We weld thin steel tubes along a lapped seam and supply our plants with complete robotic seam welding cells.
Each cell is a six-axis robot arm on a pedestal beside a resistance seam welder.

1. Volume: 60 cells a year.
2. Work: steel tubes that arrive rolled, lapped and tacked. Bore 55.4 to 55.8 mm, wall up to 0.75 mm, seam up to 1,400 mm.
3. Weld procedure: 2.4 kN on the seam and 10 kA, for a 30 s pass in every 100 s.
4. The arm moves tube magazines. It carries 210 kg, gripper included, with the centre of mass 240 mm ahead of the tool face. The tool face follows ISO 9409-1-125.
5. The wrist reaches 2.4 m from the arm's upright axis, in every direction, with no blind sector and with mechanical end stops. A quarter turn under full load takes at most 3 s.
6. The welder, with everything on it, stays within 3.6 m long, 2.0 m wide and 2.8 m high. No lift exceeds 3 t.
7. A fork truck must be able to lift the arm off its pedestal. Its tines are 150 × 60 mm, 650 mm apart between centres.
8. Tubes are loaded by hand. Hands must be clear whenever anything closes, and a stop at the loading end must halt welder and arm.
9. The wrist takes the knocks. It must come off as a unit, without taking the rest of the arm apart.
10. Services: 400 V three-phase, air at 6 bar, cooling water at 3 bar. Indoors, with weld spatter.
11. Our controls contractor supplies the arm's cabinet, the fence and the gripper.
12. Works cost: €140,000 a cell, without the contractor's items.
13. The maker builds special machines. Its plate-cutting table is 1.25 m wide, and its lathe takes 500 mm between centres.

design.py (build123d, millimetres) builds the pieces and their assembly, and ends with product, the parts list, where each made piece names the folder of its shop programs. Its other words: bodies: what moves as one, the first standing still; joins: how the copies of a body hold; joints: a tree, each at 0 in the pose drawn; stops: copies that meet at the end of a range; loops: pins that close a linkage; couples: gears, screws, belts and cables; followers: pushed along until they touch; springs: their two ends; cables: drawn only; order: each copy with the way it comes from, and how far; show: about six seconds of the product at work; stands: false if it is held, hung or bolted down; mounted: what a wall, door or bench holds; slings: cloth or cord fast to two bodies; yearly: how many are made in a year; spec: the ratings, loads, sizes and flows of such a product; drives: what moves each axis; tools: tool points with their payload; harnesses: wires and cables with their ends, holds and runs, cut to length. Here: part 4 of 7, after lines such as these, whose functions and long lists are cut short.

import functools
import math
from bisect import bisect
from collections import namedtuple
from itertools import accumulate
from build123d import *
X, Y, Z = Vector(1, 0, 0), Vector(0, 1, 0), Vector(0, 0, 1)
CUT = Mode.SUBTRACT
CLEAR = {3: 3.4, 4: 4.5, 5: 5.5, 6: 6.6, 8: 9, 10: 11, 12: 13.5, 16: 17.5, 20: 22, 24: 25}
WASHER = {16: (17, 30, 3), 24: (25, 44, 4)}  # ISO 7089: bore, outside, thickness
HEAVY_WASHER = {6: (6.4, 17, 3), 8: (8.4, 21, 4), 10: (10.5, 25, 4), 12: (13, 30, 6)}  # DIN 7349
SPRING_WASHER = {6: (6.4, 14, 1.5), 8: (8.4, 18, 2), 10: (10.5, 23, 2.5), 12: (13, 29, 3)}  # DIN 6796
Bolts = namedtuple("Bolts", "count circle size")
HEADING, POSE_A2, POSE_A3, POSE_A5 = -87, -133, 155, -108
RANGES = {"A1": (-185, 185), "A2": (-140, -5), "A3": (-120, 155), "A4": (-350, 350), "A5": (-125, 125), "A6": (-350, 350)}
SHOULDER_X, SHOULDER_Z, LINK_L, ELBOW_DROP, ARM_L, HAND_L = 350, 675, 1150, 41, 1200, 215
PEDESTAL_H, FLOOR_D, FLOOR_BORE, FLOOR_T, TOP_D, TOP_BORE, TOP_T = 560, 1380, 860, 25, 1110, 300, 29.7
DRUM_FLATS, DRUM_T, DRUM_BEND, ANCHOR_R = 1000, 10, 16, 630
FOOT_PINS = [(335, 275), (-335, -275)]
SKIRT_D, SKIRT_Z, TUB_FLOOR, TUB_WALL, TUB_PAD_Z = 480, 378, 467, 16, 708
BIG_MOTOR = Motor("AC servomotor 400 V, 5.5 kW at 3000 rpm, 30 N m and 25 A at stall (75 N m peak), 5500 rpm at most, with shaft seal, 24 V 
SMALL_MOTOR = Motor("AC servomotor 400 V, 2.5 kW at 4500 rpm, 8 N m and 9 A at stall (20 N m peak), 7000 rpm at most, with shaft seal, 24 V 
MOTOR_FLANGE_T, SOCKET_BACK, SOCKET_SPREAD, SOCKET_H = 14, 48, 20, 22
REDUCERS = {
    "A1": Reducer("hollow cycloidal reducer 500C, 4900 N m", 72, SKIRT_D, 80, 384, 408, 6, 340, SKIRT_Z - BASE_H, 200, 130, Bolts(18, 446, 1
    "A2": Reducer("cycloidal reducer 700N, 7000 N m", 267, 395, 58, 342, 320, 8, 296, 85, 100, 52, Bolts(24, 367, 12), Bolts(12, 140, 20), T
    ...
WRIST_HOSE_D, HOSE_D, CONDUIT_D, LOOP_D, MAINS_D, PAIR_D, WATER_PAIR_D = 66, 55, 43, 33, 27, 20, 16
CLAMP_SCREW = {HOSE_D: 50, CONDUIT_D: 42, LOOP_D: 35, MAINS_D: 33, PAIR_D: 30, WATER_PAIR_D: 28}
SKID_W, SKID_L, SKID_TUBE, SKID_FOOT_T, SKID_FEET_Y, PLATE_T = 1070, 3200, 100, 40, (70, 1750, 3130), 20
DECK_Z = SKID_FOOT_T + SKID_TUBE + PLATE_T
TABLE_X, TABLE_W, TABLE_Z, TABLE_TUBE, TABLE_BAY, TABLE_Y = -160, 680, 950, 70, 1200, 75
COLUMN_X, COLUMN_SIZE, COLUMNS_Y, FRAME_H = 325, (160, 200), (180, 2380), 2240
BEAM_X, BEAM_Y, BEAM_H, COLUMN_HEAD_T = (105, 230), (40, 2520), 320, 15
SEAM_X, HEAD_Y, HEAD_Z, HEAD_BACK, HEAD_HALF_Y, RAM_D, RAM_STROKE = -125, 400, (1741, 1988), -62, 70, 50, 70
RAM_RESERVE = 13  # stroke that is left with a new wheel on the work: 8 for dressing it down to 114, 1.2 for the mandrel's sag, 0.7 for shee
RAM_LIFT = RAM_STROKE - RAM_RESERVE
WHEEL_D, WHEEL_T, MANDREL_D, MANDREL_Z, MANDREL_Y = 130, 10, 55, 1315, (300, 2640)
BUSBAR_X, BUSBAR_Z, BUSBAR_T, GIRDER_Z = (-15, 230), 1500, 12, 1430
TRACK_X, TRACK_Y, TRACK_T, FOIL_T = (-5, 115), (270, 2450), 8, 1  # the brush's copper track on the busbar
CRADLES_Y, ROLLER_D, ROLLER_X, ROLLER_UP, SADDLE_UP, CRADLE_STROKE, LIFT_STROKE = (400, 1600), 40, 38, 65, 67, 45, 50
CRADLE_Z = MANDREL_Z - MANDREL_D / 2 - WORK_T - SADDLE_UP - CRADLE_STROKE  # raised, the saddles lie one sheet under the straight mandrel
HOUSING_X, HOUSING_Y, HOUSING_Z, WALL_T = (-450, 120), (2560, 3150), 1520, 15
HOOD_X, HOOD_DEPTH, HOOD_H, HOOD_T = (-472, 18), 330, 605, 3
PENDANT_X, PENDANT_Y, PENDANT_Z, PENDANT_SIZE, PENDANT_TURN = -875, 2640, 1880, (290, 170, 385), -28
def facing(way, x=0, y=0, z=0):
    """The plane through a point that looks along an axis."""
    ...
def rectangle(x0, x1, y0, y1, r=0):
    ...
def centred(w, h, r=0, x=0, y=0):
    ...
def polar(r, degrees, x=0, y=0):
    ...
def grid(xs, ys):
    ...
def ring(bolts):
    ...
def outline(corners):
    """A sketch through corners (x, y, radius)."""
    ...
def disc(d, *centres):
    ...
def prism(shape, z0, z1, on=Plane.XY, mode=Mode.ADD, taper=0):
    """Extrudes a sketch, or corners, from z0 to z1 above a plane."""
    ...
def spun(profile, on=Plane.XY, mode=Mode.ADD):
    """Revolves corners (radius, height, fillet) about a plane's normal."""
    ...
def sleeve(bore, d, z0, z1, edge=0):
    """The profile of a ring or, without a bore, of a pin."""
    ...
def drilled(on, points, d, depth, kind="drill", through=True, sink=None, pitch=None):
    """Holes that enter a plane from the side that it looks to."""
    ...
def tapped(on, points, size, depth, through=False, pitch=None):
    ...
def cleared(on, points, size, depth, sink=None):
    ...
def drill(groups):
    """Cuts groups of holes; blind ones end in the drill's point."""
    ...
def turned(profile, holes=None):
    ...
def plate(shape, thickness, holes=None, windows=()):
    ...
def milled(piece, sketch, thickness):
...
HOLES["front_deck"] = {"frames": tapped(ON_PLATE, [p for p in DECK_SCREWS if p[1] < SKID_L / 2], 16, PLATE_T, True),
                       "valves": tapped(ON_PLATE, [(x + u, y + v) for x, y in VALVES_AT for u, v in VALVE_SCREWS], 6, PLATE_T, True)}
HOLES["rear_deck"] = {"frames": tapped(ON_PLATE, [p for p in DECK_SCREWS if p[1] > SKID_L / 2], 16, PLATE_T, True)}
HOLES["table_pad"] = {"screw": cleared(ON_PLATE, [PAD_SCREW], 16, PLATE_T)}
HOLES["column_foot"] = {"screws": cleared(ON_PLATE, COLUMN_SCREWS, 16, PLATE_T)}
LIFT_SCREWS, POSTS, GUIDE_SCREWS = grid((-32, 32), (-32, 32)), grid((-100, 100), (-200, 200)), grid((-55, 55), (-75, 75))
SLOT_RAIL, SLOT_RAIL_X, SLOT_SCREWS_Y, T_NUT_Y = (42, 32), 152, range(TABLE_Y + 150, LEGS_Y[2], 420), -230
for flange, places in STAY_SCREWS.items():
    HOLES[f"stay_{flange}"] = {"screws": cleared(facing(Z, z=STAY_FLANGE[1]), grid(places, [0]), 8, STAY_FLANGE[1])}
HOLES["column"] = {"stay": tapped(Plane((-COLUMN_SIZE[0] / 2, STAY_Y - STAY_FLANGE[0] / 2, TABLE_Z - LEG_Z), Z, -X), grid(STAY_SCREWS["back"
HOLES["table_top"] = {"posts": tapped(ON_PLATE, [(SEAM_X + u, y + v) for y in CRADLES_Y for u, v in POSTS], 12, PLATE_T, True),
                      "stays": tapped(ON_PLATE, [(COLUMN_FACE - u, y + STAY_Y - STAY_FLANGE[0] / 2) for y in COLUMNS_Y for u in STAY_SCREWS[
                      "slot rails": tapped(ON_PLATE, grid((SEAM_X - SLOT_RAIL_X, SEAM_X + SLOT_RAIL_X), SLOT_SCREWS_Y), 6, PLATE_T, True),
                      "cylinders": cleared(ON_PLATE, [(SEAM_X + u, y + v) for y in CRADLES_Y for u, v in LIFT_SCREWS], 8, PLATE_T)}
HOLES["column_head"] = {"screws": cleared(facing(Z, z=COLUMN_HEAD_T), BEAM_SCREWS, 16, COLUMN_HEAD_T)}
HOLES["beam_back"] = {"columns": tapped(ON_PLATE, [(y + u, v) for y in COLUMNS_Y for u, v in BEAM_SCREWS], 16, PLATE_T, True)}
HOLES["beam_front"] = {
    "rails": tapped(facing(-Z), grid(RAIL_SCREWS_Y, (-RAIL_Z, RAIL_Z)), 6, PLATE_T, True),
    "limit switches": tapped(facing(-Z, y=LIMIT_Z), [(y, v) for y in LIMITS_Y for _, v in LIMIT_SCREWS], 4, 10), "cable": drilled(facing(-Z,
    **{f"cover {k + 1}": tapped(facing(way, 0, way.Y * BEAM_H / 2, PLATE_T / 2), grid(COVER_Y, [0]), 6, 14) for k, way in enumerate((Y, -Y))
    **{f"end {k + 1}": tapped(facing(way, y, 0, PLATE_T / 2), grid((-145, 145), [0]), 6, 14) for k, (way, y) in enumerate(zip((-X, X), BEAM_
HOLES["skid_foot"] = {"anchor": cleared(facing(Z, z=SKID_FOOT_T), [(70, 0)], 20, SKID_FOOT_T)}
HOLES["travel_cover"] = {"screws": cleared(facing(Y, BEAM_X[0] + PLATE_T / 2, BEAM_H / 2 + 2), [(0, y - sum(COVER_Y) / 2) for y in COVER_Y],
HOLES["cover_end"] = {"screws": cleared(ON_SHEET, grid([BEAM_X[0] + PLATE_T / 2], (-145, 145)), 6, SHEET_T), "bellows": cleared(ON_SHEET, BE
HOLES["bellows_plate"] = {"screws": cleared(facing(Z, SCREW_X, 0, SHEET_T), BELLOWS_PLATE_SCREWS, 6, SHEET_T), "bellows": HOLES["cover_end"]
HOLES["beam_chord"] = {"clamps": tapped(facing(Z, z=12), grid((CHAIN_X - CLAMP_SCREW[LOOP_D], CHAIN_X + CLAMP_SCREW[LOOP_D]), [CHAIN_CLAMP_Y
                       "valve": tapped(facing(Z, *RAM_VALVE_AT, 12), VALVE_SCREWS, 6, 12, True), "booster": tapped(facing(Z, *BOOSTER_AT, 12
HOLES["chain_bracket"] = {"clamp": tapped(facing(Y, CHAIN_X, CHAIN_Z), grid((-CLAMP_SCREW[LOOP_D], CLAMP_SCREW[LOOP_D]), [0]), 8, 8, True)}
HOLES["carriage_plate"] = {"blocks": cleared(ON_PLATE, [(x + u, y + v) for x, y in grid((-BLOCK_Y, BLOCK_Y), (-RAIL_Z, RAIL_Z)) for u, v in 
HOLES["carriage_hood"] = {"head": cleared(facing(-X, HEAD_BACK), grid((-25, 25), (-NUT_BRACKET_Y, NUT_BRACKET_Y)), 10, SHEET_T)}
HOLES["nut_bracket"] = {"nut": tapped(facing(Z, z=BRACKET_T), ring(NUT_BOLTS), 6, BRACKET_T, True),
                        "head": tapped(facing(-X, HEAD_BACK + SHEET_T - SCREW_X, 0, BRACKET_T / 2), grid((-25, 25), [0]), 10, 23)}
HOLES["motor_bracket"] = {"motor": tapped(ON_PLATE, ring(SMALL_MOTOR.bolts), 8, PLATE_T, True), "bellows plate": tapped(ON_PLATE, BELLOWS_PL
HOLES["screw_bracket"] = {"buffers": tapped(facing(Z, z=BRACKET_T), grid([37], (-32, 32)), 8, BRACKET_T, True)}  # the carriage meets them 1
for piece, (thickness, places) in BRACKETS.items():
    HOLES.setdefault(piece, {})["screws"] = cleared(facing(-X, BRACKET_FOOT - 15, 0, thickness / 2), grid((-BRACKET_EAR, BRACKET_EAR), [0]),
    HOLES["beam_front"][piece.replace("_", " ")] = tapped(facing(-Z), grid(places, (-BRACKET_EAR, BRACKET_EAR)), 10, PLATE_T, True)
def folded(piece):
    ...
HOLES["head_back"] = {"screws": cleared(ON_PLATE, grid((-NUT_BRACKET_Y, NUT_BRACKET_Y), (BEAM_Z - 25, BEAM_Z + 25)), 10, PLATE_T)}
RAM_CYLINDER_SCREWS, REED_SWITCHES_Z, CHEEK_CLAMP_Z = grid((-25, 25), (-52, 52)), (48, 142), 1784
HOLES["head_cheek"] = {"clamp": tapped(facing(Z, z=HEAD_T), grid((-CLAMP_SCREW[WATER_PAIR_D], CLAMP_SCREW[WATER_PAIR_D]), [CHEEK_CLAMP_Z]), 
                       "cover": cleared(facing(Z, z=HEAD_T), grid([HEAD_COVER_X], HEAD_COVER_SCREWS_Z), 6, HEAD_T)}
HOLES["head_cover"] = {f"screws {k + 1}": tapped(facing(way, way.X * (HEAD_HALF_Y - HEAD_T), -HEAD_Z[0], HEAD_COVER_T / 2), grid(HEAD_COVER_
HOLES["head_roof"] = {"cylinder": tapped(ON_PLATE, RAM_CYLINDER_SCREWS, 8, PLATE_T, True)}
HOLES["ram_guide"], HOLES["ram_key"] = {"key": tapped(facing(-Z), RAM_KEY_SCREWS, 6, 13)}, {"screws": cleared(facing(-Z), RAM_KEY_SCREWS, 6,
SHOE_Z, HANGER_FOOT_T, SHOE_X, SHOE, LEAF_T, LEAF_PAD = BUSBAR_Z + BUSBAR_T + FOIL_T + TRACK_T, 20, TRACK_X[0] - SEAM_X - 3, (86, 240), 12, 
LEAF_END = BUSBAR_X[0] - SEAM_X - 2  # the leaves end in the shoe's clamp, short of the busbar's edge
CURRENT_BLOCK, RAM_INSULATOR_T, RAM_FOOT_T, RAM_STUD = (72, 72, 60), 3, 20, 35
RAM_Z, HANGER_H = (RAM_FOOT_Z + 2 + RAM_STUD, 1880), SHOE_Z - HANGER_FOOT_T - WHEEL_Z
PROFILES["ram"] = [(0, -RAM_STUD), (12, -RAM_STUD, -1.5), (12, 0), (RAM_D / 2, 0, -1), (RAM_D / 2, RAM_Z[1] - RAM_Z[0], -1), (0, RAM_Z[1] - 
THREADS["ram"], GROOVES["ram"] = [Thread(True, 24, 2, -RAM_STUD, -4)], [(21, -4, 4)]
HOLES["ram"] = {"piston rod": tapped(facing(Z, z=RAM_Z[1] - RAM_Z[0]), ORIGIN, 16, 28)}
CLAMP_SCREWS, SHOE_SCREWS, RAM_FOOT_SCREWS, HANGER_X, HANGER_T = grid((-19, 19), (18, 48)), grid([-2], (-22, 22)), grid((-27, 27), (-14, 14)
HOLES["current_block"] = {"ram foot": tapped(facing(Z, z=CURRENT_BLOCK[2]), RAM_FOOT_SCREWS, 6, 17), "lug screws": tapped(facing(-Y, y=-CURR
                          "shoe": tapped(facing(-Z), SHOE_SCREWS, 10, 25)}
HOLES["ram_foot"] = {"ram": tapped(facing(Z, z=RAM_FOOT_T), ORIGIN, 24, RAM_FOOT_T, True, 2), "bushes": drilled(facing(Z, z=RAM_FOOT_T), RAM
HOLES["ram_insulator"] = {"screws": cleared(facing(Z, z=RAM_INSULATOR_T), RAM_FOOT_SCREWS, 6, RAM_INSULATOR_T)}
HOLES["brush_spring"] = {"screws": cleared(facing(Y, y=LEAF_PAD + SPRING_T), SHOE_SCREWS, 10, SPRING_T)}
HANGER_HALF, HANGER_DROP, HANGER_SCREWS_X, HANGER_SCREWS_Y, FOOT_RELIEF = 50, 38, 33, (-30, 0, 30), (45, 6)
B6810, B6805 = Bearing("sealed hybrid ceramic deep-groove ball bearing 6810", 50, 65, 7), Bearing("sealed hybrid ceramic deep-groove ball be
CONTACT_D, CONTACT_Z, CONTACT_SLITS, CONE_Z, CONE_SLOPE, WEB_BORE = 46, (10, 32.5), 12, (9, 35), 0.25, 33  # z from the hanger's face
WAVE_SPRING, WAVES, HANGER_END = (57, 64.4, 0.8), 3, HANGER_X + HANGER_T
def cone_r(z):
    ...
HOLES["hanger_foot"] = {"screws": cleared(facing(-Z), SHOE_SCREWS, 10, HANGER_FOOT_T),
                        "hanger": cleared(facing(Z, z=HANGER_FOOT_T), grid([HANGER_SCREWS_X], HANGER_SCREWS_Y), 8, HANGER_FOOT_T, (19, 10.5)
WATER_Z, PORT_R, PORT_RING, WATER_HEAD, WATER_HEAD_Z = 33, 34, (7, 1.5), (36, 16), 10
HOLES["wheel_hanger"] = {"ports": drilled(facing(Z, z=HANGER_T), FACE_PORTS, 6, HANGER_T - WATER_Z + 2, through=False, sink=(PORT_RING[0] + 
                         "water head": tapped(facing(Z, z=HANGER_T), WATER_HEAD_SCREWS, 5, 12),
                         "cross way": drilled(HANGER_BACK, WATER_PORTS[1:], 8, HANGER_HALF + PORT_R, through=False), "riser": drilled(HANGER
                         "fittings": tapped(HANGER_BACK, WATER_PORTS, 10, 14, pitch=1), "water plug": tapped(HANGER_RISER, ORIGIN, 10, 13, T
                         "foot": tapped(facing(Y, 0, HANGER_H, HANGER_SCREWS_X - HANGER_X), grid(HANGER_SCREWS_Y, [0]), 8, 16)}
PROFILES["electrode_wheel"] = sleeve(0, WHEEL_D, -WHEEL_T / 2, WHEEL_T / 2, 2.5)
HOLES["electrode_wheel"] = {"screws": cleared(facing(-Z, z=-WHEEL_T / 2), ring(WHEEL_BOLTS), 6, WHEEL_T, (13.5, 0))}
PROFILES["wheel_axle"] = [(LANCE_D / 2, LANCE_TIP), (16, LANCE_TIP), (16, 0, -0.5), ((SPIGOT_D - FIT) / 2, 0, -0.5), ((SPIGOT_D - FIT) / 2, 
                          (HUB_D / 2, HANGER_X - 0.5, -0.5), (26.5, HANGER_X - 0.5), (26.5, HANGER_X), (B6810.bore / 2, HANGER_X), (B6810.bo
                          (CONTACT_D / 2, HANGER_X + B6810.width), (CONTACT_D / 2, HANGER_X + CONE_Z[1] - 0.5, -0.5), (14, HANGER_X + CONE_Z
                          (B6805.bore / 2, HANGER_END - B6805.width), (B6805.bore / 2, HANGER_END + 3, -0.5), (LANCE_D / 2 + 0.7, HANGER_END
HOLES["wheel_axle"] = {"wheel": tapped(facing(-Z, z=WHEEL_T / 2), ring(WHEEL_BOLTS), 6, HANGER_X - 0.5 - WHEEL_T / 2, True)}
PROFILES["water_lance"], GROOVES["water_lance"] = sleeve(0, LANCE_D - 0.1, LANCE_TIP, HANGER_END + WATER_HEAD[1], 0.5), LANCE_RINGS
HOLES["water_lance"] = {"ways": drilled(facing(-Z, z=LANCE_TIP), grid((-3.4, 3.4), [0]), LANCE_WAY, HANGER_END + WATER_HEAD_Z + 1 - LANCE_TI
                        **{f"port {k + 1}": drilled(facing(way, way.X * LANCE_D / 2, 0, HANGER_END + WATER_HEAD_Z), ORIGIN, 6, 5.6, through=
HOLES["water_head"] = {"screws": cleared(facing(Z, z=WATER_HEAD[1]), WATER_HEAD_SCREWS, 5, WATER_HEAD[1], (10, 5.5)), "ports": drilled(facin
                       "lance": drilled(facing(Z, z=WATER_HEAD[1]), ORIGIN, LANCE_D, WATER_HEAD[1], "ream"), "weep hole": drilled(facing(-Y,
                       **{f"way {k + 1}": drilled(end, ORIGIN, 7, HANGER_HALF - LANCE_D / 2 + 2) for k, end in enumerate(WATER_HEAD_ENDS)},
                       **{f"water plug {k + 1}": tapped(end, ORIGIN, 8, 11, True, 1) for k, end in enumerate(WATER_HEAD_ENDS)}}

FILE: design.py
def make_leaf_brush():
    with BuildPart() as leaves:
        prism(centred(*CURRENT_BLOCK[:2]), 0, LEAF_PAD)
        prism(rectangle(0, LEAF_END - 0.1, -CURRENT_BLOCK[1] / 2, CURRENT_BLOCK[1] / 2), 0, LEAF_T)
        prism(disc(CLEAR[10], *SHOE_SCREWS), 0, LEAF_PAD, mode=CUT)
    return leaves.part


def make_brush_shoe():
    half = CURRENT_BLOCK[1] / 2 + 0.2
    with BuildPart() as shoe:
        prism([(-SHOE[1] / 2, 0, -2), (SHOE[1] / 2, 0, -2), (SHOE[1] / 2, LEAF_T), (-SHOE[1] / 2, LEAF_T)], SHOE_X, SHOE_X + SHOE[0], Plane.YZ)
        prism(rectangle(LEAF_END, SHOE_X, -half, half), 0, LEAF_T)
        for y in (half, -half - 6):  # cheeks take the drag
            prism(rectangle(LEAF_END - 14, SHOE_X, y, y + 6), -4, LEAF_T + 10)
    return shoe.part


def make_brush_spring():
    return folded("brush_spring")


def make_hanger_foot():
    return milled("hanger_foot", rectangle(1 - CURRENT_BLOCK[0] / 2, HANGER_END, -HANGER_HALF, HANGER_HALF, 3), HANGER_FOOT_T)


def make_wheel_hanger():
    return milled("wheel_hanger", [(-HANGER_HALF, -HANGER_DROP, 20), (HANGER_HALF, -HANGER_DROP, 20), (HANGER_HALF, HANGER_H), (-HANGER_HALF, HANGER_H)], HANGER_T)


def make_electrode_wheel():
    return shaft("electrode_wheel")


def make_wheel_axle():
    return grooved("wheel_axle")


def make_water_lance():
    return grooved("water_lance")


def make_water_head():
    return milled("water_head", centred(2 * HANGER_HALF, WATER_HEAD[0], 5), WATER_HEAD[1])


def make_contact_bush():
    """Slit from both ends in turn, so that its fingers close on the axle and follow their wear."""
    start, end = CONTACT_Z
    with BuildPart() as cone:
        spun([(CONTACT_D / 2, start, -0.5), (cone_r(start), start), (cone_r(end), end), (CONTACT_D / 2, end)])
        for k in range(CONTACT_SLITS):
            bridge = 3 * (-1) ** k
            prism(rectangle(0, B6810.outside, -0.4, 0.4), start + bridge, end + bridge, Plane.XY.rotated((0, 0, (k + 0.5) * 360 / CONTACT_SLITS)), CUT)
    return cone.part


def make_wave_spring():
    """It is drawn 0.2 into the bush that it presses."""
    bore, d, strip = WAVE_SPRING
    rise, steps = CONTACT_Z[0] - B6810.width + 0.2 - strip, 12
    with BuildPart() as spring:
        for wave in range(WAVES):
            loft([Plane.XZ.rotated((0, 0, 360 * (wave + k / steps) / WAVES)) * Pos(Y=rise * math.sin(math.pi * k / steps) ** 2) * outline(rectangle(bore / 2, d / 2, 0, strip)) for k in range(steps + 1)], ruled=True)
    return spring.part


def make_ram_cylinder():
    """The caps, tie rods and reed switches of a cylinder with adjustable stroke."""
    with BuildPart() as cylinder:
        prism(centred(78, 128, 4), 0, 12)
        for z in (12, 186):
            prism(centred(78, 78, 4), z, z + 48 - 18 * (z < 100))
        prism(disc(8, *grid((-31, 31), (-31, 31))), 42, 186)
        for z in REED_SWITCHES_Z:
            prism(outline(centred(22, 22, 2, -31, -31)) - disc(70.2), z, z + 14)
        prism(disc(48), 234, 290)
        prism(disc(20.1), 0, 42, mode=CUT)
        prism(disc(14), 258, 290, mode=CUT)
        prism(disc(CLEAR[8], *RAM_CYLINDER_SCREWS), 0, 12, mode=CUT)
    return cylinder.part


def make_ram_piston():
    end = RAM_Z[1] - HEAD_Z[1]
    return turned([(0, end - 24), (8, end - 24, -1), (8, end), (10, end), (10, 42 + RAM_RESERVE), (31.45, 42 + RAM_RESERVE), (31.45, 186 - RAM_LIFT), (0, 186 - RAM_LIFT)])


def make_stroke_handwheel():
    with BuildPart() as handwheel:
        spun([(0, 262), (7, 262), (7, 366), (13, 366), (13, 384), (0, 384)])
        spun(centred(12, 12, 5.5, 37, 381))
        for k in range(3):
            prism(rectangle(0, 36, -4, 4), 377, 383, Plane.XY.rotated((0, 0, 120 * k)))
    return handwheel.part


# ---------------------------------------------------------------- welder: cradles, which prop tube and mandrel
POST_H, FIXTURE_T, PACKER_T, GUIDE_T, GUIDE_CAP_T, CRADLE_W, CRADLE_T = 45, 15, 30, 40, 20, 30, 8
PROFILES["fixture_post"] = sleeve(CLEAR[12], 34, 0, POST_H, 0.6)
PROFILES["cradle_roller"] = sleeve(12.1, ROLLER_D, 0, CRADLE_W - 0.4, 1)
STATION, STATION_SEAM, STATION_AT, KNOB_AT = (56, 370, 52), 26, (-158, -42), (155, -150)
STATION_SCREWS, STATION_STOP_Y, TWO_HAND_Y = grid([10], (-STATION[1] / 2 - 10, STATION[1] / 2 + 10)), -85, (-152, 152)
HOLES["fixture_base"] = {"posts": cleared(facing(Z, z=FIXTURE_T), POSTS, 12, FIXTURE_T), "T-nut": cleared(facing(Z, z=FIXTURE_T), [(SLOT_RAIL_X, T_NUT_Y)], 8, FIXTURE_T),
                         "guide": tapped(facing(Z, z=FIXTURE_T), GUIDE_SCREWS, 10, FIXTURE_T, True), "knob": tapped(facing(Z, z=FIXTURE_T), [KNOB_AT], 8, FIXTURE_T, True),
                         "station": tapped(facing(Z, *STATION_AT, FIXTURE_T), STATION_SCREWS, 5, FIXTURE_T, True)}
for piece, thickness in (("fixture_packer", PACKER_T), ("fixture_guide", GUIDE_T), ("fixture_cap", GUIDE_CAP_T)):
    HOLES[piece] = {"screws": cleared(facing(Z, z=thickness), GUIDE_SCREWS, 10, thickness),
                    "rod": drilled(facing(Z, z=thickness), ORIGIN, *((20.1, thickness, "ream") if piece == "fixture_guide" else (24, thickness)))}
CRADLE_SCREWS, CRADLE_BLOCK_H, SADDLE_SCREWS = grid((-17, 17), [16]), 32, [(-9.5, -9.5), (9.5, 9.5)]
SADDLE_H, LIFT_L = SADDLE_UP - CRADLE_BLOCK_H, 310  # the saddle stands between cheeks and rollers
HOLES["cradle_saddle"] = {"screws": cleared(facing(Z, z=SADDLE_H), SADDLE_SCREWS, 4, SADDLE_H, (8, 6))}

HOLES["cradle_block"] = {"rod": tapped(facing(-Y, z=CRADLE_W / 2), ORIGIN, 16, CRADLE_BLOCK_H, True), "cheeks": tapped(facing(Z, z=CRADLE_W), CRADLE_SCREWS, 6, CRADLE_W, True),
                         "saddle": tapped(facing(Y, 0, CRADLE_BLOCK_H, CRADLE_W / 2), SADDLE_SCREWS, 4, 8)}
HOLES["cradle_cheek"] = {"screws": cleared(facing(Z, z=CRADLE_T), CRADLE_SCREWS, 6, CRADLE_T),
                         "pins": drilled(facing(Z, z=CRADLE_T), grid((-ROLLER_X, ROLLER_X), [ROLLER_UP]), 12, CRADLE_T, "ream")}
LIFT_HOLES, STROKE_NUT_T = tapped(Plane.XY, LIFT_SCREWS, 8, 18), 8
LIFT_TAIL = -LIFT_L - LIFT_STROKE - 2 * STROKE_NUT_T


def make_fixture_post():
    return turned(PROFILES["fixture_post"])


def make_fixture_base():
    return plate(centred(330, 500, 5), FIXTURE_T, HOLES["fixture_base"], [disc(30)])


def make_fixture_packer():
    return milled("fixture_packer", centred(136, 200, 5), PACKER_T)


def make_fixture_guide():
    return milled("fixture_guide", centred(240, 200, 5), GUIDE_T)


def make_fixture_cap():
    return plate(centred(150, 200, -12), GUIDE_CAP_T, HOLES["fixture_cap"])


def make_cradle_block():
    return milled("cradle_block", rectangle(-25, 25, 0, CRADLE_BLOCK_H, 2), CRADLE_W)


def make_cradle_saddle():
    return milled("cradle_saddle", centred(33, CRADLE_W - 0.2, 1), SADDLE_H)


def make_cradle_cheek():
    side = [(26, 0, 4), (66, 68, 15), (42, 90, 15)]
    return plate([*side, (0, 50, 20), *[(-x, y, r) for x, y, r in side[::-1]]], CRADLE_T, HOLES["cradle_cheek"])


def make_cradle_roller():
    return turned(PROFILES["cradle_roller"])


def make_lift_cylinder():
    with BuildPart() as cylinder:
        prism(centred(84, 84, 8), -28, 0)
        spun([(0, -LIFT_L), (27, -LIFT_L, -3), (27, 20 - LIFT_L), (25, 20 - LIFT_L), (25, -225), (27, -225), (27, -212), (25, -212), (25, -28), (0, -28)])
        spun([(0, -LIFT_L), (8.05, -LIFT_L), (8.05, 20 - LIFT_L), (20, 20 - LIFT_L), (20, 50 - LIFT_L + LIFT_STROKE), (10.05, 50 - LIFT_L + LIFT_STROKE), (10.05, 0), (0, 0)], mode=CUT)
        spun([(0, LIFT_TAIL - 4), (27, LIFT_TAIL - 4, -3), (27, -LIFT_L, -2), (22, -LIFT_L), (22, LIFT_TAIL - 2), (0, LIFT_TAIL - 2)])  # the screwed cap over the tail rod
        drill({"screws": LIFT_HOLES})
    return cylinder.part


def make_stroke_nuts():
    """A nut and its lock nut"""
    with BuildPart() as nuts:
        for k in range(2):
            prism(Rot(Z=30 * k) * outline(hexagon(30)) - disc(16), k * STROKE_NUT_T, (k + 1) * STROKE_NUT_T)
    return nuts.part


def make_lift_piston():
    top = CRADLE_Z - TABLE_Z + PLATE_T
    return turned([(0, LIFT_TAIL), (8, LIFT_TAIL, -1), (8, 20 - LIFT_L), (19.95, 20 - LIFT_L), (19.95, 50 - LIFT_L), (10, 50 - LIFT_L), (10, top), (8, top), (8, top + 24, -1), (0, top + 24)])


def make_ball_knob():
    with BuildPart() as knob:
        spun([(0, -12), (4, -12, -0.6), (4, 0), (5, 0), (5, 72), (0, 72)])
        with Locations((0, 0, 80)):
            Sphere(14)
    return knob.part


def make_station_box():
    w, length, _ = STATION
    with BuildPart() as box:
        prism(centred(w, length, 4), 0, STATION_SEAM)
        prism(centred(30, length + 38, 4, STATION_SCREWS[0][0]), 0, 4)
        prism(centred(w - 6, length - 6, 2), 3, STATION_SEAM, mode=CUT)
        prism(disc(CLEAR[5], *STATION_SCREWS), 0, 4, mode=CUT)
    return box.part


def make_station_lid():
    w, length, h = STATION
    with BuildPart() as lid:
        prism(centred(w, length, 4), STATION_SEAM, h)
        prism(centred(w - 6, length - 6, 2), STATION_SEAM, h - 3, mode=CUT)
        prism(disc(22, *grid([0], (STATION_STOP_Y, *TWO_HAND_Y))), h - 3, h, mode=CUT)
    return lid.part


def make_guarded_button():
    return turned([(0, -40), (11, -40), (11, 0), (19, 0), (19, 16, -1), (16, 16), (16, 9), (12, 9), (12, 12, 2), (0, 12)])


def make_air_valve():
    with BuildPart() as valve:
        prism(centred(40, 88, 4), 0, 6)
        prism(centred(50, 56, -8), 6, 56)
        prism(centred(116, 34, 3), 14, 46)
        prism(disc(CLEAR[6], *VALVE_SCREWS), 0, 6, mode=CUT)
    return valve.part


def make_air_booster():
    with BuildPart() as booster:
        prism(centred(40, 88, 4), 0, 6)
        prism(centred(116, 58, 6), 6, 70)
        prism(disc(34), 70, 96)
        prism(disc(CLEAR[6], *VALVE_SCREWS), 0, 6, mode=CUT)
    return booster.part


# ---------------------------------------------------------------- welder: secondary circuit, housings and pendant
MANDREL_BOLTS, MANDREL_FLANGE_T, INSULATOR_T, FACE_PANEL_T = Bolts(6, 125, 12), 30, 10, 2
TRANSFORMER_SCREWS = grid((-330, 80), (990, 1120))
FACE_SCREWS, SHELL_SCREWS_Z = grid((-355, 43), (1190, 1452)), [(DECK_Z + WALL_T + HOUSING_Z - 1) / 2 + up for up in (-600, -300, 0, 300, 600)]
SHELL_MIDDLE, CORNER_POST_Y, BATTEN_T = (sum(HOUSING_X) / 2, SHELL_SCREWS_Z[2]), HOUSING_Y[1] - 35, 8
CLEATS_Z = (SHELL_MIDDLE[1] + 450, SHELL_MIDDLE[1] - 450)
HOOD_SCREWS_X, ROOF_SCREWS_Y = (-400, -60), (HOUSING_Y[0] + 60, HOUSING_Y[0] + 270)
HOOD_SCREWS, CONTROLLER_SCREWS = grid(HOOD_SCREWS_X, ROOF_SCREWS_Y), grid([95], ROOF_SCREWS_Y)
HOLES["nut_strip"] = {"roof": tapped(facing(Z, z=8), grid([0], ROOF_SCREWS_Y), 6, 8, True)}
ARM_SCREWS, STRAP_X, STRAP_Y = grid((-42, 42), (-42, 42)), 40, (2490, 2620)
GIRDER_X, PACKER_Y = COLUMN_X - (COLUMN_SIZE[0] - SKID_TUBE) / 2, (300, 2260)
PACKER_W, PACKER_H = 90, BUSBAR_Z - GIRDER_Z - SKID_TUBE / 2  # between the columns the busbar is screwed down on this strip
BUSBAR_SCREWS, TRACK_SCREWS = grid((GIRDER_X - 27, GIRDER_X + 27), range(PACKER_Y[0] + 35, PACKER_Y[1], 378)), grid([TRACK_X[1] - 16], range(TRACK_Y[0] + 45, TRACK_Y[1], 190))
PROFILES["mandrel_flange"] = [(MANDREL_D / 2 + 0.05, 0, -1), (80, 0, -1), (80, MANDREL_FLANGE_T, -2), (45, MANDREL_FLANGE_T), (45, 80, -3), (MANDREL_D / 2 + 0.05, 80, -1)]
HOLES["mandrel_flange"] = {"screws": drilled(facing(Z, z=MANDREL_FLANGE_T), ring(MANDREL_BOLTS), 16, MANDREL_FLANGE_T)}
HOLES["mandrel_insulator"] = {"screws": cleared(facing(Z, z=INSULATOR_T), ring(MANDREL_BOLTS), 12, INSULATOR_T)}
PROFILES["mandrel_insulator"] = sleeve(MANDREL_D + 1, 168, 0, INSULATOR_T, 0.6)
ON_WALL = facing(Z, z=WALL_T)
HOLES["housing_wall"] = {
    "mandrel": tapped(facing(Z, SEAM_X, MANDREL_Z, WALL_T), ring(MANDREL_BOLTS), 12, WALL_T, True), "transformer": cleared(ON_WALL, TRANSFORMER_SCREWS, 16, WALL_T),
    "face panel": tapped(ON_WALL, FACE_SCREWS, 6, WALL_T, True),
    **{f"shell {k + 1}": tapped(facing(way, x, 0, WALL_T / 2), grid(SHELL_SCREWS_Z, [0]), 6, 14) for k, (way, x) in enumerate(zip((-X, X), HOUSING_X))}}
SHELL_BACK = facing(Y, SHELL_MIDDLE[0], HOUSING_Y[1])
HOLES["housing_shell"] = {"screws": cleared(facing(X, HOUSING_X[1] + 2), grid((HOUSING_Y[0] + WALL_T / 2, CORNER_POST_Y), SHELL_SCREWS_Z), 6, 2),
                          "batten": cleared(SHELL_BACK, [(CLAMP_SCREW[MAINS_D], -z) for z in SHELL_SCREWS_Z], 6, 2), "cleats": cleared(SHELL_BACK, [(CLAMP_SCREW[MAINS_D], -z) for z in CLEATS_Z], 8, 2)}
HOLES["corner_post"] = {"shell": tapped(facing(Z, z=12), grid([CORNER_POST_Y], SHELL_SCREWS_Z), 6, 12, True)}
HOLES["seam_batten"] = {name: tapped(facing(Z, z=BATTEN_T), grid((-CLAMP_SCREW[MAINS_D], CLAMP_SCREW[MAINS_D]), heights), size, BATTEN_T, True) for name, heights, size in (("shells", SHELL_SCREWS_Z, 6), ("cleats", CLEATS_Z, 8))}
HOLES["housing_floor"] = {"screws": cleared(ON_WALL, HOUSING_SCREWS, 16, WALL_T)}
HOLES["housing_roof"] = {"screws": cleared(facing(-Z), [(x, -y) for x, y in HOOD_SCREWS + CONTROLLER_SCREWS], 6, WALL_T)}
HOLES["face_panel"] = {"screws": cleared(facing(Z, z=FACE_PANEL_T), FACE_SCREWS, 6, FACE_PANEL_T)}
HOOD_EYES, RATING_PLATE, RATING_PLATE_AT = grid((HOOD_X[0] + 40, HOOD_X[1] - 40), [60]), (190, 124), (-332, 0, 380)
HOLES["hood_back"] = {"roof": cleared(Plane((-HOUSING_Y[0], 0, 0), Z, -Y), [(x, -y) for x, y in HOOD_SCREWS], 6, HOOD_T), "eyes": cleared(Plane((0, HOOD_H, 0), Z, Y), HOOD_EYES, 12, HOOD_T)}
PENDANT_MOUNT = facing(-X, HOOD_X[0], PENDANT_Y - HOUSING_Y[0], 470)
PENDANT_ELBOWS = ((PENDANT_X - HOOD_X[0], 1), (-60, -1))
HOLES["hood_front"] = {"pendant arm": cleared(PENDANT_MOUNT, ARM_SCREWS, 6, HOOD_T)}
HOOD_CORNER, HOOD_BATTEN_T, ELBOW_CAP = 15, 6, (50, 60)
HOOD_CORNERS_X, HOOD_CORNERS_Z = (HOOD_X[0] + HOOD_CORNER, HOOD_X[1] - HOOD_CORNER), (HOOD_CORNER, HOOD_H - HOOD_CORNER)
HOLES["hood_front"]["corners"] = cleared(facing(-Y), grid(HOOD_CORNERS_X, (*HOOD_CORNERS_Z, HOOD_H / 2)), 5, HOOD_T)
HOLES["hood_upright"] = {"front": tapped(facing(Z, z=HOOD_BATTEN_T), ORIGIN, 5, HOOD_BATTEN_T, True)}
HOLES["hood_batten"] = {"front": tapped(facing(Z, z=HOOD_BATTEN_T), grid(HOOD_CORNERS_X, [0]), 5, HOOD_BATTEN_T, True)}
ON_POST = facing(Z, PENDANT_MOUNT.origin.Y, PENDANT_MOUNT.origin.Z, 12)
HOLES["hood_post"] = {"pendant arm": tapped(ON_POST, ARM_SCREWS, 6, 12, True), "cable": drilled(ON_POST, ORIGIN, 25, 12)}
HOLES["busbar"] = {"bushes": drilled(facing(Z, z=BUSBAR_T), BUSBAR_SCREWS, 11, BUSBAR_T), "strap": tapped(facing(Z, z=BUSBAR_T), grid((STRAP_X - 25, STRAP_X + 25), STRAP_Y[:1]), 10, BUSBAR_T, True),
                   "track": tapped(facing(Z, z=BUSBAR_T), TRACK_SCREWS, 10, BUSBAR_T, True)}
HOLES["contact_track"] = {"screws": cleared(facing(Z, z=TRACK_T), TRACK_SCREWS, 10, TRACK_T)}
HOLES["busbar_strap"] = {"busbar": cleared(facing(-Z), grid((STRAP_X - 25, STRAP_X + 25), [-STRAP_Y[0]]), 10, BUSBAR_T),
                         "transformer": cleared(facing(-Z), grid((STRAP_X - 25, STRAP_X + 25), [-STRAP_Y[1]]), 10, BUSBAR_T)}
HOLES["busbar_packer"] = {"screws": cleared(facing(Z, z=PACKER_H), BUSBAR_SCREWS, 8, PACKER_H)}
HOLES["girder"] = {"busbar": tapped(facing(-Y, -GIRDER_X, -SKID_TUBE / 2, -COLUMNS_Y[0] - COLUMN_SIZE[1] / 2), BUSBAR_SCREWS, 8, TUBES["girder"].wall, True)}
PRIMARY_AT, SERVICE_AT, CUT_OUT_AT, WATER_WAY, BOND_AT, RIB_T = (70, 2740), (50, 2840), (95, 2865), (SEAM_X, 2990), (2745, 1340), 12
RIBS_X = (HOUSING_X[0] + 1, HOUSING_X[1] - RIB_T - 1)
HOLES["housing_rib"] = {"earth": tapped(facing(Z, z=RIB_T), [BOND_AT], 8, RIB_T, True)}
HOLES["housing_roof"]["cut-out lead"] = drilled(ON_WALL, [CUT_OUT_AT], 22, WALL_T)
MANDREL_L, MANDREL_BORE = MANDREL_Y[1] - MANDREL_Y[0], 15
HOLES["mandrel"] = {"plug": tapped(facing(-Z), ORIGIN, 18, 21, pitch=1.5), "junction": tapped(facing(Z, z=MANDREL_L), ORIGIN, 18, 21, pitch=1.5)}
TRANSFORMER_HOLES = {"mount": tapped(facing(-Y, y=HOUSING_Y[0] + WALL_T), TRANSFORMER_SCREWS, 16, 25),
                     "strap": tapped(facing(-Z, z=BUSBAR_Z), grid((STRAP_X - 25, STRAP_X + 25), [-STRAP_Y[1]]), 10, 12, True),
                     "earth": tapped(facing(-X, SEAM_X - 45, MANDREL_Y[1] - 22, MANDREL_Z + 30), ORIGIN, 8, 14)}
CONTROLLER_HOLES = tapped(facing(-Z), [(x, -y) for x, y in CONTROLLER_SCREWS], 6, 12)

BUTTONS = {"Amber lamp": ("#e08a1e plastic", [(-70, -62)]), "Start button": ("#1f7a48 plastic", [(0, -62)]), "Stop button": ("#b3202a plastic", [(70, -62)]),
           "Selector": ("black plastic", [(5, -330), (75, -330)]), "Emergency stop": ("#b3202a plastic", [(-72, -330)])}
SCREEN_AT, SCREEN_SCREWS, FRONT_T = (0, -200), grid((-93, 93), (-62, 62)), 3
FRONT_SCREWS = grid((24 - PENDANT_SIZE[0] / 2, PENDANT_SIZE[0] / 2 - 24), (24 - PENDANT_SIZE[2], -24))
HOLES["pendant_front"] = {"screws": cleared(facing(Z, z=FRONT_T), FRONT_SCREWS, 5, FRONT_T), "screen": cleared(facing(-Z, *SCREEN_AT), SCREEN_SCREWS, 4, FRONT_T)}
PENDANT_HOLES, SCREEN_HOLES = tapped(facing(-Y, y=-PENDANT_SIZE[1] / 2), FRONT_SCREWS, 5, 12), tapped(facing(-Z), SCREEN_SCREWS, 4, 6.5, True)
HOLES["hood_front"]["cable"] = drilled(PENDANT_MOUNT, ORIGIN, 25, HOOD_T)
GROMMET_X, GROMMET_Z = -80, 380
HOLES["hood_back"]["grommet"] = drilled(facing(X, HOOD_DEPTH, GROMMET_Z, GROMMET_X), ORIGIN, 25, HOOD_T)


def make_mandrel():
    return turned(sleeve(MANDREL_BORE, MANDREL_D, 0, MANDREL_L), HOLES["mandrel"])


def make_water_junction():
    """Water runs through its tube to the mandrel's tip, and back round it."""
    with BuildPart() as junction:
        spun([(4, 40 - MANDREL_L), (5, 40 - MANDREL_L), (5, -18), (9, -18, -0.6), (9, 0), (4, 0)])
        prism(centred(24, 24, 2), 0, 50)
    return junction.part


def make_mandrel_flange():
    return turned(PROFILES["mandrel_flange"], HOLES["mandrel_flange"])


def make_mandrel_insulator():
    return turned(PROFILES["mandrel_insulator"], HOLES["mandrel_insulator"])


def make_insulating_bush(size, length):
    rim = HEAVY_WASHER[size][1] / 2
    return turned([(size / 2 + 0.1, -length), (size * 2 / 3 - 0.1, -length), (size * 2 / 3 - 0.1, 0), (rim, 0), (rim, 3), (size / 2 + 0.1, 3)])


def make_busbar():
    return plate(outline(rectangle(*BUSBAR_X, *BEAM_Y, 3)) + outline(rectangle(0, GIRDER_X + PACKER_W / 2 - 5, *PACKER_Y, 3)), BUSBAR_T, HOLES["busbar"])


def make_contact_track():
    return plate(rectangle(*TRACK_X, *TRACK_Y), TRACK_T, HOLES["contact_track"])


def make_track_foil():
    return plate(rectangle(*TRACK_X, *TRACK_Y), FOIL_T, windows=[disc(CLEAR[10], *TRACK_SCREWS)])


def make_busbar_strap():
    return plate(rectangle(STRAP_X - 42, STRAP_X + 42, STRAP_Y[0] - 22, STRAP_Y[1] + 22, 3), BUSBAR_T, HOLES["busbar_strap"])


def make_busbar_packer():
    return plate(rectangle(GIRDER_X - PACKER_W / 2, GIRDER_X + PACKER_W / 2, *PACKER_Y), PACKER_H, HOLES["busbar_packer"])


def make_housing_floor():
    return plate(rectangle(HOUSING_X[0] - 50, HOUSING_X[1] + 50, HOUSING_Y[0] - 8, HOUSING_Y[1] + 20, 5), WALL_T, HOLES["housing_floor"],
                 [rectangle(HOUSING_X[0] + 50, HOUSING_X[1] - 50, HOUSING_Y[0] + 80, HOUSING_Y[1] - 50, 30)])


def make_housing_wall():
    return plate(rectangle(*HOUSING_X, DECK_Z + WALL_T, HOUSING_Z), WALL_T, HOLES["housing_wall"], [disc(MANDREL_D + 20, (SEAM_X, MANDREL_Z)), centred(116, 26, 5, STRAP_X, BUSBAR_Z - 8)])


def make_housing_roof():
    return plate(rectangle(HOOD_X[0], 220, *HOUSING_Y, 3), WALL_T, HOLES["housing_roof"], [centred(44, 90, 20, *PRIMARY_AT), centred(32, 84, 14, *SERVICE_AT)])


def make_housing_rib():
    return plate(rectangle(HOUSING_Y[0] + WALL_T, HOUSING_Y[0] + WALL_T + 200, DECK_Z + WALL_T, HOUSING_Z), RIB_T, HOLES["housing_rib"])


def make_housing_shell():
    return folded("housing_shell")


def make_corner_post():
    return plate(rectangle(CORNER_POST_Y - 25, CORNER_POST_Y + 25, DECK_Z + WALL_T, HOUSING_Z), 12, HOLES["corner_post"])


def make_seam_batten():
    return plate(rectangle(-45, 45, SHELL_SCREWS_Z[0] - 50, SHELL_SCREWS_Z[-1] + 50, 3), BATTEN_T, HOLES["seam_batten"])


def make_face_panel():
    return plate(rectangle(-372, 60, 1174, 1468, 3), FACE_PANEL_T, HOLES["face_panel"], [disc(172, (SEAM_X, MANDREL_Z))])


def make_hood_front():
    return folded("hood_front")


def make_hood_back():
    return folded("hood_back")


def make_nut_strip():
    return plate(rectangle(-20, 20, ROOF_SCREWS_Y[0] - 20, ROOF_SCREWS_Y[1] + 20, 3), 8, HOLES["nut_strip"])


def make_hood_batten():
    return plate(rectangle(HOOD_X[0] + 7, HOOD_X[1] - 7, HOOD_T - HOOD_CORNER, HOOD_CORNER - HOOD_T), HOOD_BATTEN_T, HOLES["hood_batten"])


def make_hood_upright():
    return plate(centred(16, HOOD_H - 4 * HOOD_CORNER + 2 * HOOD_T), HOOD_BATTEN_T, HOLES["hood_upright"])


def make_hood_post():
    """It carries the pendant's arm behind the hood's sheet."""
    return plate(centred(140, HOOD_H - 2 * HOOD_T, 0, PENDANT_MOUNT.origin.Y, HOOD_H / 2), 12, HOLES["hood_post"])


def make_eye_bolt():
    """DIN 580 M12."""
    with BuildPart() as bolt:
        spun([(0, -20.5), (6, -20.5, -1), (6, 0), (15, 0), (15, 4), (7, 9), (0, 9)])
        with Locations(Plane.YZ * Pos(Y=28)):
            Torus(21, 6)
    return bolt.part


def make_grommet():
    return turned([(8, 2, 1), (14, 2, 1), (14, 0), (12.5, 0), (12.5, -HOOD_T), (14, -HOOD_T), (13, -HOOD_T - 2), (8, -HOOD_T - 2, 1)])


def make_transformer():
    """Its lower terminal clamps the mandrel, its upper one takes the strap to the busbar."""
    wall = HOUSING_Y[0] + WALL_T
    with BuildPart() as transformer:
        prism(rectangle(-355, 105, wall, wall + 40), 955, 1155)
        prism(rectangle(-270, -20, wall + 20, wall + 250, 15), 770, 1270)
        prism(rectangle(SEAM_X - 45, SEAM_X + 45, wall + 20, MANDREL_Y[1]), 1270, MANDREL_Z + 45)
        prism(rectangle(-40, STRAP_X + 40, wall + 90, wall + 110), 1250, BUSBAR_Z + 12)
        prism(rectangle(STRAP_X - 50, STRAP_X + 40, wall + 20, wall + 110), BUSBAR_Z, BUSBAR_Z + 12)
        prism(disc(MANDREL_D, (SEAM_X, MANDREL_Z)), -MANDREL_Y[1] - 2, -wall, Plane.XZ, CUT)
        drill(TRANSFORMER_HOLES)
    return transformer.part


def make_weld_controller():
    with BuildPart() as controller:
        prism(rectangle(HOOD_X[1] + 4, 218, HOUSING_Y[0], HOUSING_Y[0] + HOOD_DEPTH, 8), 0, 440)
        drill({"screws": CONTROLLER_HOLES})
    return controller.part


def make_pendant_arm():
    """Drawn from its wall plate on the hood."""
    out, drop = PENDANT_X - HOOD_X[0], PENDANT_Z - HOUSING_Z - WALL_T - PENDANT_MOUNT.origin.Z
    with BuildPart() as arm:
        prism([(0, -32), (-92, -32, -20), (-92, 240), (out + 32, 240), (out + 32, drop), (out - 32, drop), (out - 32, 304, -34), (-28, 304, -34), (-28, 32), (0, 32)], -28, 28, Plane.XZ)
        for x, side in PENDANT_ELBOWS:  # the cast elbows
            prism([(x - side * 38, 160), (x + side * 38, 160), (x + side * 38, 234), (x + side * 110, 234), (x + side * 110, 310), (x - side * 38, 310, -38)], -33, 33, Plane.XZ)
            prism(disc(12, (x, 200), (x + side * 72, 272)), -36, 36, Plane.XZ)  # heads of their clamping screws
        prism(centred(76, 66, 4, out), drop, drop + 100)
        prism(centred(104, 104, 8), -6, 0, Plane.YZ)
        prism(disc(CLEAR[6], *ARM_SCREWS), -6, 0, Plane.YZ, CUT)
        prism([(0, -27), (-87, -27, -18), (-87, 245), (out + 27, 245), (out + 27, drop), (out - 27, drop), (out - 27, 299, -32), (-33, 299, -32), (-33, 27), (0, 27)], -23, 23, Plane.XZ, CUT)
    return arm.part


def make_elbow_cap():
    """It shuts the opening by which the cable is drawn round an elbow."""
    return plate(centred(*ELBOW_CAP, 6), 5)


def make_pendant():
    w, depth, h = PENDANT_SIZE
    with BuildPart() as pendant:
        prism(rectangle(-w / 2, w / 2, -h, 0, -14), -depth / 2, depth / 2, Plane.XZ)
        prism(rectangle(-w / 2 + 20, w / 2 - 20, 20 - h, -20, -18), 4 - depth / 2, depth / 2, Plane.XZ, CUT)
        prism(disc(44), -20, 0, mode=CUT)
        prism(outline(rectangle(-w / 2 - 55, -w / 2 + 5, 30 - h, -30, 12)) - outline(rectangle(-w / 2 - 41, -w / 2, 48 - h, -48)), depth / 2 - 22, depth / 2 - 6, Plane.XZ)
        drill({"front": PENDANT_HOLES})
    return pendant.part


def make_pendant_front():
    w, _, h = PENDANT_SIZE
    return plate(rectangle(-w / 2 + 14, w / 2 - 14, 14 - h, -14, 4), FRONT_T, HOLES["pendant_front"],
                 [disc(22.3, *[at for _, places in BUTTONS.values() for at in places]), centred(171, 131, 2, *SCREEN_AT)])


def make_touch_screen():
    with BuildPart() as screen:
        prism(centred(170, 130, 2), -35, 0)
        prism(centred(198, 150, 5), 0, 8)
        prism(centred(160, 105), 7, 8, mode=CUT)
        drill({"screws": SCREEN_HOLES})
    return screen.part


def make_push_button():
    return turned([(0, -40), (11, -40), (11, 0), (15, 0), (15, 9, -1), (12, 9), (12, 14, 2), (0, 14)])


def make_emergency_stop():
    return turned([(0, -45), (11, -45), (11, 0), (16, 0), (16, 12), (10, 12), (10, 20), (22, 20), (22, 34, 8), (0, 34)])


# ---------------------------------------------------------------- parts list, joins and order of assembly
# Cap screws are of grade 12.9, at their usual torque unless one is given. Threads get locking compound, which also seals those that end in oil, and the faces of gear rooms get flange sealant.
SHAPES, PIECES, COPIES, BODIES, JOINS, ORDER = {}, {}, {}, {"frame": []}, [], []
ORANGE, WHITE, BLACK, YELLOW = "#e8490f paint", "#e6e4da paint", "#17181a paint", "#e3b100 paint"
STEEL, IRON, GEAR_STEEL = "mild steel S235", "ductile iron", "alloy steel 42CrMo4"


def threads_of(groups):
    return [{"male": False, "d": holes.d, "pitch": holes.pitch, "from": at, "to": at + holes.way * holes.depth} for holes in groups if holes.kind == "tap" for at in holes.at]


def thread(male, d, pitch, start, end):
    return {"male": male, "d": d, "pitch": pitch, "from": [0, 0, start], "to": [0, 0, end]}


def listed(name, shape, entry, body, places):
    """Adds copies of a piece to a body, and gives their names."""
    SHAPES[name], PIECES[name] = shape, entry
    names = [f"{name}-{len(COPIES.get(name, [])) + k + 1}" for k in range(len(places))]
    COPIES.setdefault(name, []).extend(places)
    BODIES.setdefault(body, []).extend(names)
    return names


def made(shape, material, finish, body, *places, **more):
    folder = shape.__name__.removeprefix("make_")
    threads = threads_of(HOLES.get(folder, {}).values()) + [thread(*t) for t in THREADS.get(folder, [])]
    return listed(folder.replace("_", " ").capitalize(), shape, {"folder": folder, "material": material, "finish": finish, "threads": threads, **more}, body, places)


def bought(name, shape, title, body, *places, **more):
    return listed(name, shape, {"bought": title, **more}, body, places)


def mouths(frame, holes, lift=0):
    """The places on which screw heads bear."""
    return [frame * Plane(at + holes.way * ((holes.sink[1] if holes.sink else 0) - lift), z_dir=-holes.way).location for at in holes.at]


def point(frame, *at):
    return (frame * Pos(*at)).position


def heading(frame, way):
    return point(frame, *way) - frame.position


def put(copies, frame=None, way=Z, travel=60, path=None):
    """A step of the assembly; its way is given in a link's own frame."""
    if path:
        ORDER.append({"put": copies, "path": [heading(frame, move) for move in path]})
    else:
        ORDER.append({"put": copies, **({"from": heading(frame, way), "travel": travel} if frame else {})})
    return copies


def group(name, first):
    """Gathers the steps from the one that puts first into a sub-assembly."""
    start = next(k for k, step in enumerate(ORDER) if step.get("put") == first)
    ORDER[start:] = [{"group": name, "steps": ORDER[start:]}]
    return [f"@{name}"]


def join(copies, others, how):
    JOINS.extend([copy, other, how] for copy in copies for other in others)
    return copies


def screws(name, size, length, body, places, finish="blackened steel", beside=None, above=1):
    """With beside, a frame, they are brought in one by one from the nearer side of its y."""
    copies = bought(name, lambda: make_cap_screw(size, length), f"ISO4762 M{size}x{length}", body, *places, finish=finish)
    if beside is None:
        return put(copies, places[0], Z, length + above)
    for copy, at in zip(copies, places):
        local = beside.inverse() * at
        put([copy], beside, path=[heading(local, Z) * (length + 1), Y * math.copysign(300, local.position.Y)])
    return copies


def bolted(size, length, places, body="frame", above=1):
    return screws(f"Screw M{size}x{length}", size, length, body, places, above=above)


def washers(size, places, travel=10):
    """Lays washers, and gives the places on them."""
    bore, d, thickness = WASHER[size]
    put(bought(f"Washer M{size}", lambda: turned(sleeve(bore, d, 0, thickness)), f"ISO7089 M{size}", "frame", *places, finish="blackened steel"), places[0], Z, travel)
    return [at * Pos(Z=thickness) for at in places]


def spring_washers(size, places, body="frame"):
    """They keep a joint of the weld circuit tight as it warms, cools and settles; gives the places on them."""
    bore, d, thickness = SPRING_WASHER[size]
    put(bought(f"Spring washer M{size}", lambda: turned(sleeve(bore, d, 0, thickness)), f"conical spring washer DIN 6796 {size}, pressed flat", body, *places, material="spring steel", finish="blackened steel"), places[0], Z, size + 3)
    return [at * Pos(Z=thickness) for at in places]


def load_washers(size, places, body="frame"):
    """A heavy washer spreads a screw's force on laminate or copper, under a spring washer; gives the places on these."""
    bore, d, thickness = HEAVY_WASHER[size]
    put(bought(f"Heavy washer M{size}", lambda: turned(sleeve(bore, d, 0, thickness)), f"heavy washer DIN 7349 {bore}", body, *places, material="steel C45", finish="blackened steel"), places[0], Z, 10)
    return spring_washers(size, [at * Pos(Z=thickness) for at in places], body)


def dowels(name, d, length, body, places, into, above=30):
    copies = bought(name, lambda: make_ring(0, d, length), f"ISO2338 {d}x{length}", body, *places)
    return put(join(copies, into, "press"), places[0], Z, length + above)


def plugs(body, places):
    copies = bought("Oil plug", make_plug, "screw plug DIN 908 M12 x 1.5 with sealing ring", body, *places, finish="zinc steel", threads=[thread(True, 12, 1.5, 0, -12)])
    return put(copies, places[0], Z, 14)


def flush_plugs(body, frame, piece):
    for holes in (holes for name, holes in HOLES[piece].items() if name in ("oil plug", "drain plug")):
        at = mouths(frame, holes, -1)[0]
        put(bought("Taper plug" if holes.d == 12 else "Small taper plug", functools.partial(make_set_screw, holes.d, holes.d / 2 + 4), f"taper plug DIN 906 M{holes.d} x {holes.pitch}", body, at,
                   finish="zinc steel", threads=[thread(True, holes.d, holes.pitch, 0, -holes.d / 2 - 4)]), at, Z, 14)


def clocking_pin(unit, body, frame, holes, into):
    dowels(f"Clocking pin {unit.pin.d}", unit.pin.d, unit.pin.length, body, mouths(frame, holes, -unit.pin.length / 2), into)


def o_rings(name, bore, cord, body, places, travel):
    return put(bought(name, lambda: make_o_ring(bore, cord), f"O-ring {bore} x {cord}, NBR 90", body, *places, material="rubber NBR", finish="black rubber"), places[0], Z, travel)


def set_screw(body, frame, piece):
    places = mouths(frame, HOLES[piece]["set screw"])
    return put(bought("Set screw", lambda: make_set_screw(6, HUB_WALL), f"ISO4026 M6x{HUB_WALL}", body, *places), places[0], Z, 14)


def bearing(size, at, housing, journal, way=Z, travel=40):
    """Fits a bearing; housing and journal are the bodies of its two rings."""
    name = "Bearing " + size.title.split()[-1]
    rings = [bought(f"{name} {side}", functools.partial(make_bearing_ring, size, side == "outer"), size.title, body, at, material="bearing steel 100Cr6", finish="ground steel")
             for side, body in (("outer", housing), ("inner", journal))]
    put(rings[0] + rings[1], at, way, travel)
    return rings


def circlip(body, at, onto):
    put(join(bought("Circlip", lambda: make_circlip(23.9, 31, 1.2), "shaft circlip DIN 471 25 x 1.2", body, at, material="spring steel", finish="blackened steel", flexible=True), onto, "snap"), at)


def lip_seal(name, bore, d, width, body, at, into, way=Z, travel=40, kind="lip seal"):
    copies = bought(name, lambda: make_lip_seal(bore, d, width), f"{kind} {bore} x {d} x {width}, FKM", body, at, material="rubber FKM", finish="brown rubber")
    return put(join(copies, into, "press"), at, way, travel)


def reducer(axis, at, case_body, carrier_body, input_body, input_at=None):
    """The case, carrier and input of a reducer, then its main bearings and seal."""
    unit = REDUCERS[axis]
    title, (_, bearings, seal), grams = f"{unit.title}, {unit.ratio}:1", reducer_rings(unit), [1000 * kg for kg in unit.kg]
    steel = dict(material="case-hardening steel 16MnCr5", finish="ground steel")
    parts = (bought(f"{axis} reducer case", lambda: make_reducer_case(unit), title, case_body, at, material=IRON, finish=ORANGE, grams=grams[0])
             + bought(f"{axis} reducer carrier", lambda: make_reducer_carrier(unit), title, carrier_body, at, **steel, grams=grams[1], threads=threads_of([output_holes(unit)]))
             + bought(f"{axis} reducer input", lambda: make_reducer_input(unit), title, input_body, input_at or at, **steel, grams=grams[2])
             + bought(f"{axis} main bearing", lambda: make_reducer_bearing(unit), title, case_body, *[at * Pos(Z=z) for z in bearings], **steel, grams=grams[3])
             + bought(f"{axis} output seal", lambda: make_reducer_seal(unit), title, case_body, at * Pos(Z=seal), material="rubber FKM", finish="brown rubber"))
    if unit in (A4, A5):  # keeps its oil out of the greased neck
        parts += bought(f"{axis} input seal", lambda: make_lip_seal(unit.bore, unit.bore + 10, 5), title, carrier_body, at * facing(-Z, z=unit.height - 8).location, material="rubber FKM", finish="brown rubber")
    return parts


def servo(size, at, body, rotor_body, rotor_at=None):
    """The case, rotor, stator, brake and resolver of a servomotor."""
    motor = {"Main": BIG_MOTOR, "Wrist": SMALL_MOTOR}[size]
    parts = (("case", make_motor_case, BLACK, 0.22), ("rotor", make_motor_rotor, "ground steel", 0.22), ("stator", make_motor_stator, "copper", 0.42),
             ("brake", make_motor_brake, "blackened steel", 0.12), ("resolver", make_motor_resolver, "zinc steel", 0.02))
    return [bought(f"{size} motor {part}", functools.partial(shape, motor), motor.title, *((rotor_body, rotor_at or at) if part == "rotor" else (body, at)),
                   finish=finish, grams=1000 * share * motor.kg)[0] for part, shape, finish, share in parts]


def motor_screws(motor, at, body):
    size = motor.bolts.size
    return screws(f"Motor screw M{size}", size, 30, body, [at * facing(-Z, *xy, -MOTOR_FLANGE_T).location for xy in ring(motor.bolts)])


def hose_clamp(bore, body, at, path=None):
    """Fits a clamp, and gives the hold that it is for a harness."""
    clamp = put(bought(f"Hose clamp {bore}", lambda: make_hose_clamp(bore), f"hinged conduit clamp {bore}", body, at, material="PA6", finish="black plastic"), at, Z, 20, path)
    bolted(8, 16, [at * Pos(0, side * CLAMP_SCREW[bore], CLAMP_FOOT) for side in (1, -1)], body)
    return {"by": clamp[0], "at": point(at, 0, 0, bore / 2 + CLAMP_RISE), "along": heading(at, X)}


def bearing_angle(frame, way):
    """The angle of a direction about a frame's z."""
    return math.degrees(math.atan2(way.dot(heading(frame, Y)), way.dot(heading(frame, X))))


def in_mesh(first_at, first, at, second):
    return at * Rot(Z=meshed(bearing_angle(at, heading(first_at, X)), first, second, bearing_angle(at, at.position - first_at.position)))


def in_mitre(first_at, at, gear):
    return at * Rot(Z=bearing_angle(at, heading(first_at, Z)) + bearing_angle(first_at, heading(at, Z)) + 180 / gear.teeth)


JOINTS, COUPLES, DRIVES, LOOPS = [], [], [], []


def hinge(name, on, moves, frame, way=Z, **more):
    JOINTS.append({"name": name, "type": "hinge", "on": on, "moves": moves, "at": frame.position, "axis": heading(frame, way), **more})


def geared(body, on, frame, drive, ratio, between, **more):
    """A body that turns about a frame's z as another joint drives it."""
    hinge(body, on, body, frame)
    COUPLES.append({"follows": body, "drive": drive, "ratio": ratio, "between": between, **more})


def copies_of(name):
    shape = SHAPES[name]()
    return [at * shape for at in COPIES[name]]


POSE = {"A1": 0, "A2": POSE_A2, "A3": POSE_A3, "A4": 0, "A5": POSE_A5, "A6": 0}
FLOOR = Rot(Z=HEADING)
BASE = FLOOR * Pos(Z=PEDESTAL_H)
LINK = BASE * Pos(SHOULDER_X, 0, SHOULDER_Z) * Rot(Y=POSE_A2)
ARM = LINK * Pos(X=LINK_L) * Rot(Y=POSE_A3)
NECK = ARM * Pos(ARM_L, 0, -ELBOW_DROP)
SWING = NECK * Rot(Y=POSE_A5)
# Just past their ranges, A1 ends on its drag stop, A2 and A3 on buffers, and A5 on the neck.
# Mastering: with A2 at -90, A3 at 90 and the others at 0, each link's dot stands at its reducer's line (on A5, at a second dot). That picks the motor's turn, and the stored resolver angle gives the zero
# The controller keeps the dress pack clear of the arm: with A5 past 90 degrees, the flange arm can't turn past the forearm.
for axis, on, moves, frame, way in (("A1", "frame", "carousel", BASE, Z), ("A2", "carousel", "link arm", LINK, Y), ("A3", "link arm", "forearm", ARM, Y),
                                    ("A4", "forearm", "neck", NECK, X), ("A5", "neck", "swing frame", NECK, Y), ("A6", "swing frame", "flange", SWING, X)):
    hinge(axis, on, moves, frame, way, range=[end - POSE[axis] for end in RANGES[axis]])

# Pedestal
flanges = made(make_floor_flange, STEEL, WHITE, "frame", FLOOR * Rot(Z=45), FLOOR * Rot(Z=225))
walls = made(make_pedestal_wall, STEEL, WHITE, "frame", *[FLOOR * Pos(Z=FLOOR_T) * Rot(Z=a) for a in (112.5, 292.5)])
put(flanges[:1])
for copy in flanges[1:] + walls:
    put([copy], FLOOR, Z, 560)
join(flanges[:1], flanges[1:], "weld")
join(walls, flanges, "weld")
pedestal_top = put(join(made(make_pedestal_top, STEEL, WHITE, "frame", BASE * Pos(Z=-TOP_T)), walls, "weld"), FLOOR)
places = [FLOOR * Pos(*polar(ANCHOR_R, 90 * k)) for k in range(4)]  # a tilt of 49 kN m pulls an anchor with 39 kN; its 210 in the concrete are left off
anchors = put(bought("Floor anchor", lambda: turned(sleeve(0, 24, 0, 110)), "bonded anchor rod M24 x 320, 8.8, yellow zinc", "frame", *places, material="steel C45", finish="brass",
                     threads=[thread(True, 24, 3, 110, 0)]), FLOOR, Z, 115)
put(bought("Anchor nut", lambda: make_nut(24, 36, 21.5), "ISO4032 M24", "frame", *[at * Pos(Z=FLOOR_T) for at in places], finish="brass"), FLOOR, Z, 95)
round_at, sword_at = (BASE * Pos(x, y, -25) * Rot(Z=math.degrees(math.atan2(y, x))) for x, y in FOOT_PINS)
dowels("Base pin", 20, 50, "frame", [round_at], pedestal_top)
put(join(bought("Sword pin", make_sword_pin, "relieved locating pin 20 x 50, shank s6, hardened", "frame", sword_at, material="bearing steel 100Cr6", finish="ground steel"), pedestal_top, "press"), BASE)

# A1: the carousel is built up on its back, then set on the pedestal with the base
A1_AT = BASE * facing(-Z, z=SKIRT_Z).location
carousel = put(made(make_carousel, IRON, ORANGE, "carousel", BASE))
put(join(made(make_cable_tube, "structural steel S355", "zinc steel", "carousel", BASE), carousel, "press"), BASE, -Z, 120)
a1 = put(reducer("A1", A1_AT, "carousel", "frame", "A1 input"), BASE, -Z, 200)
COPIES["A1 reducer case"] = [A1_AT * Rot(Z=A1_CASE_TURN)]
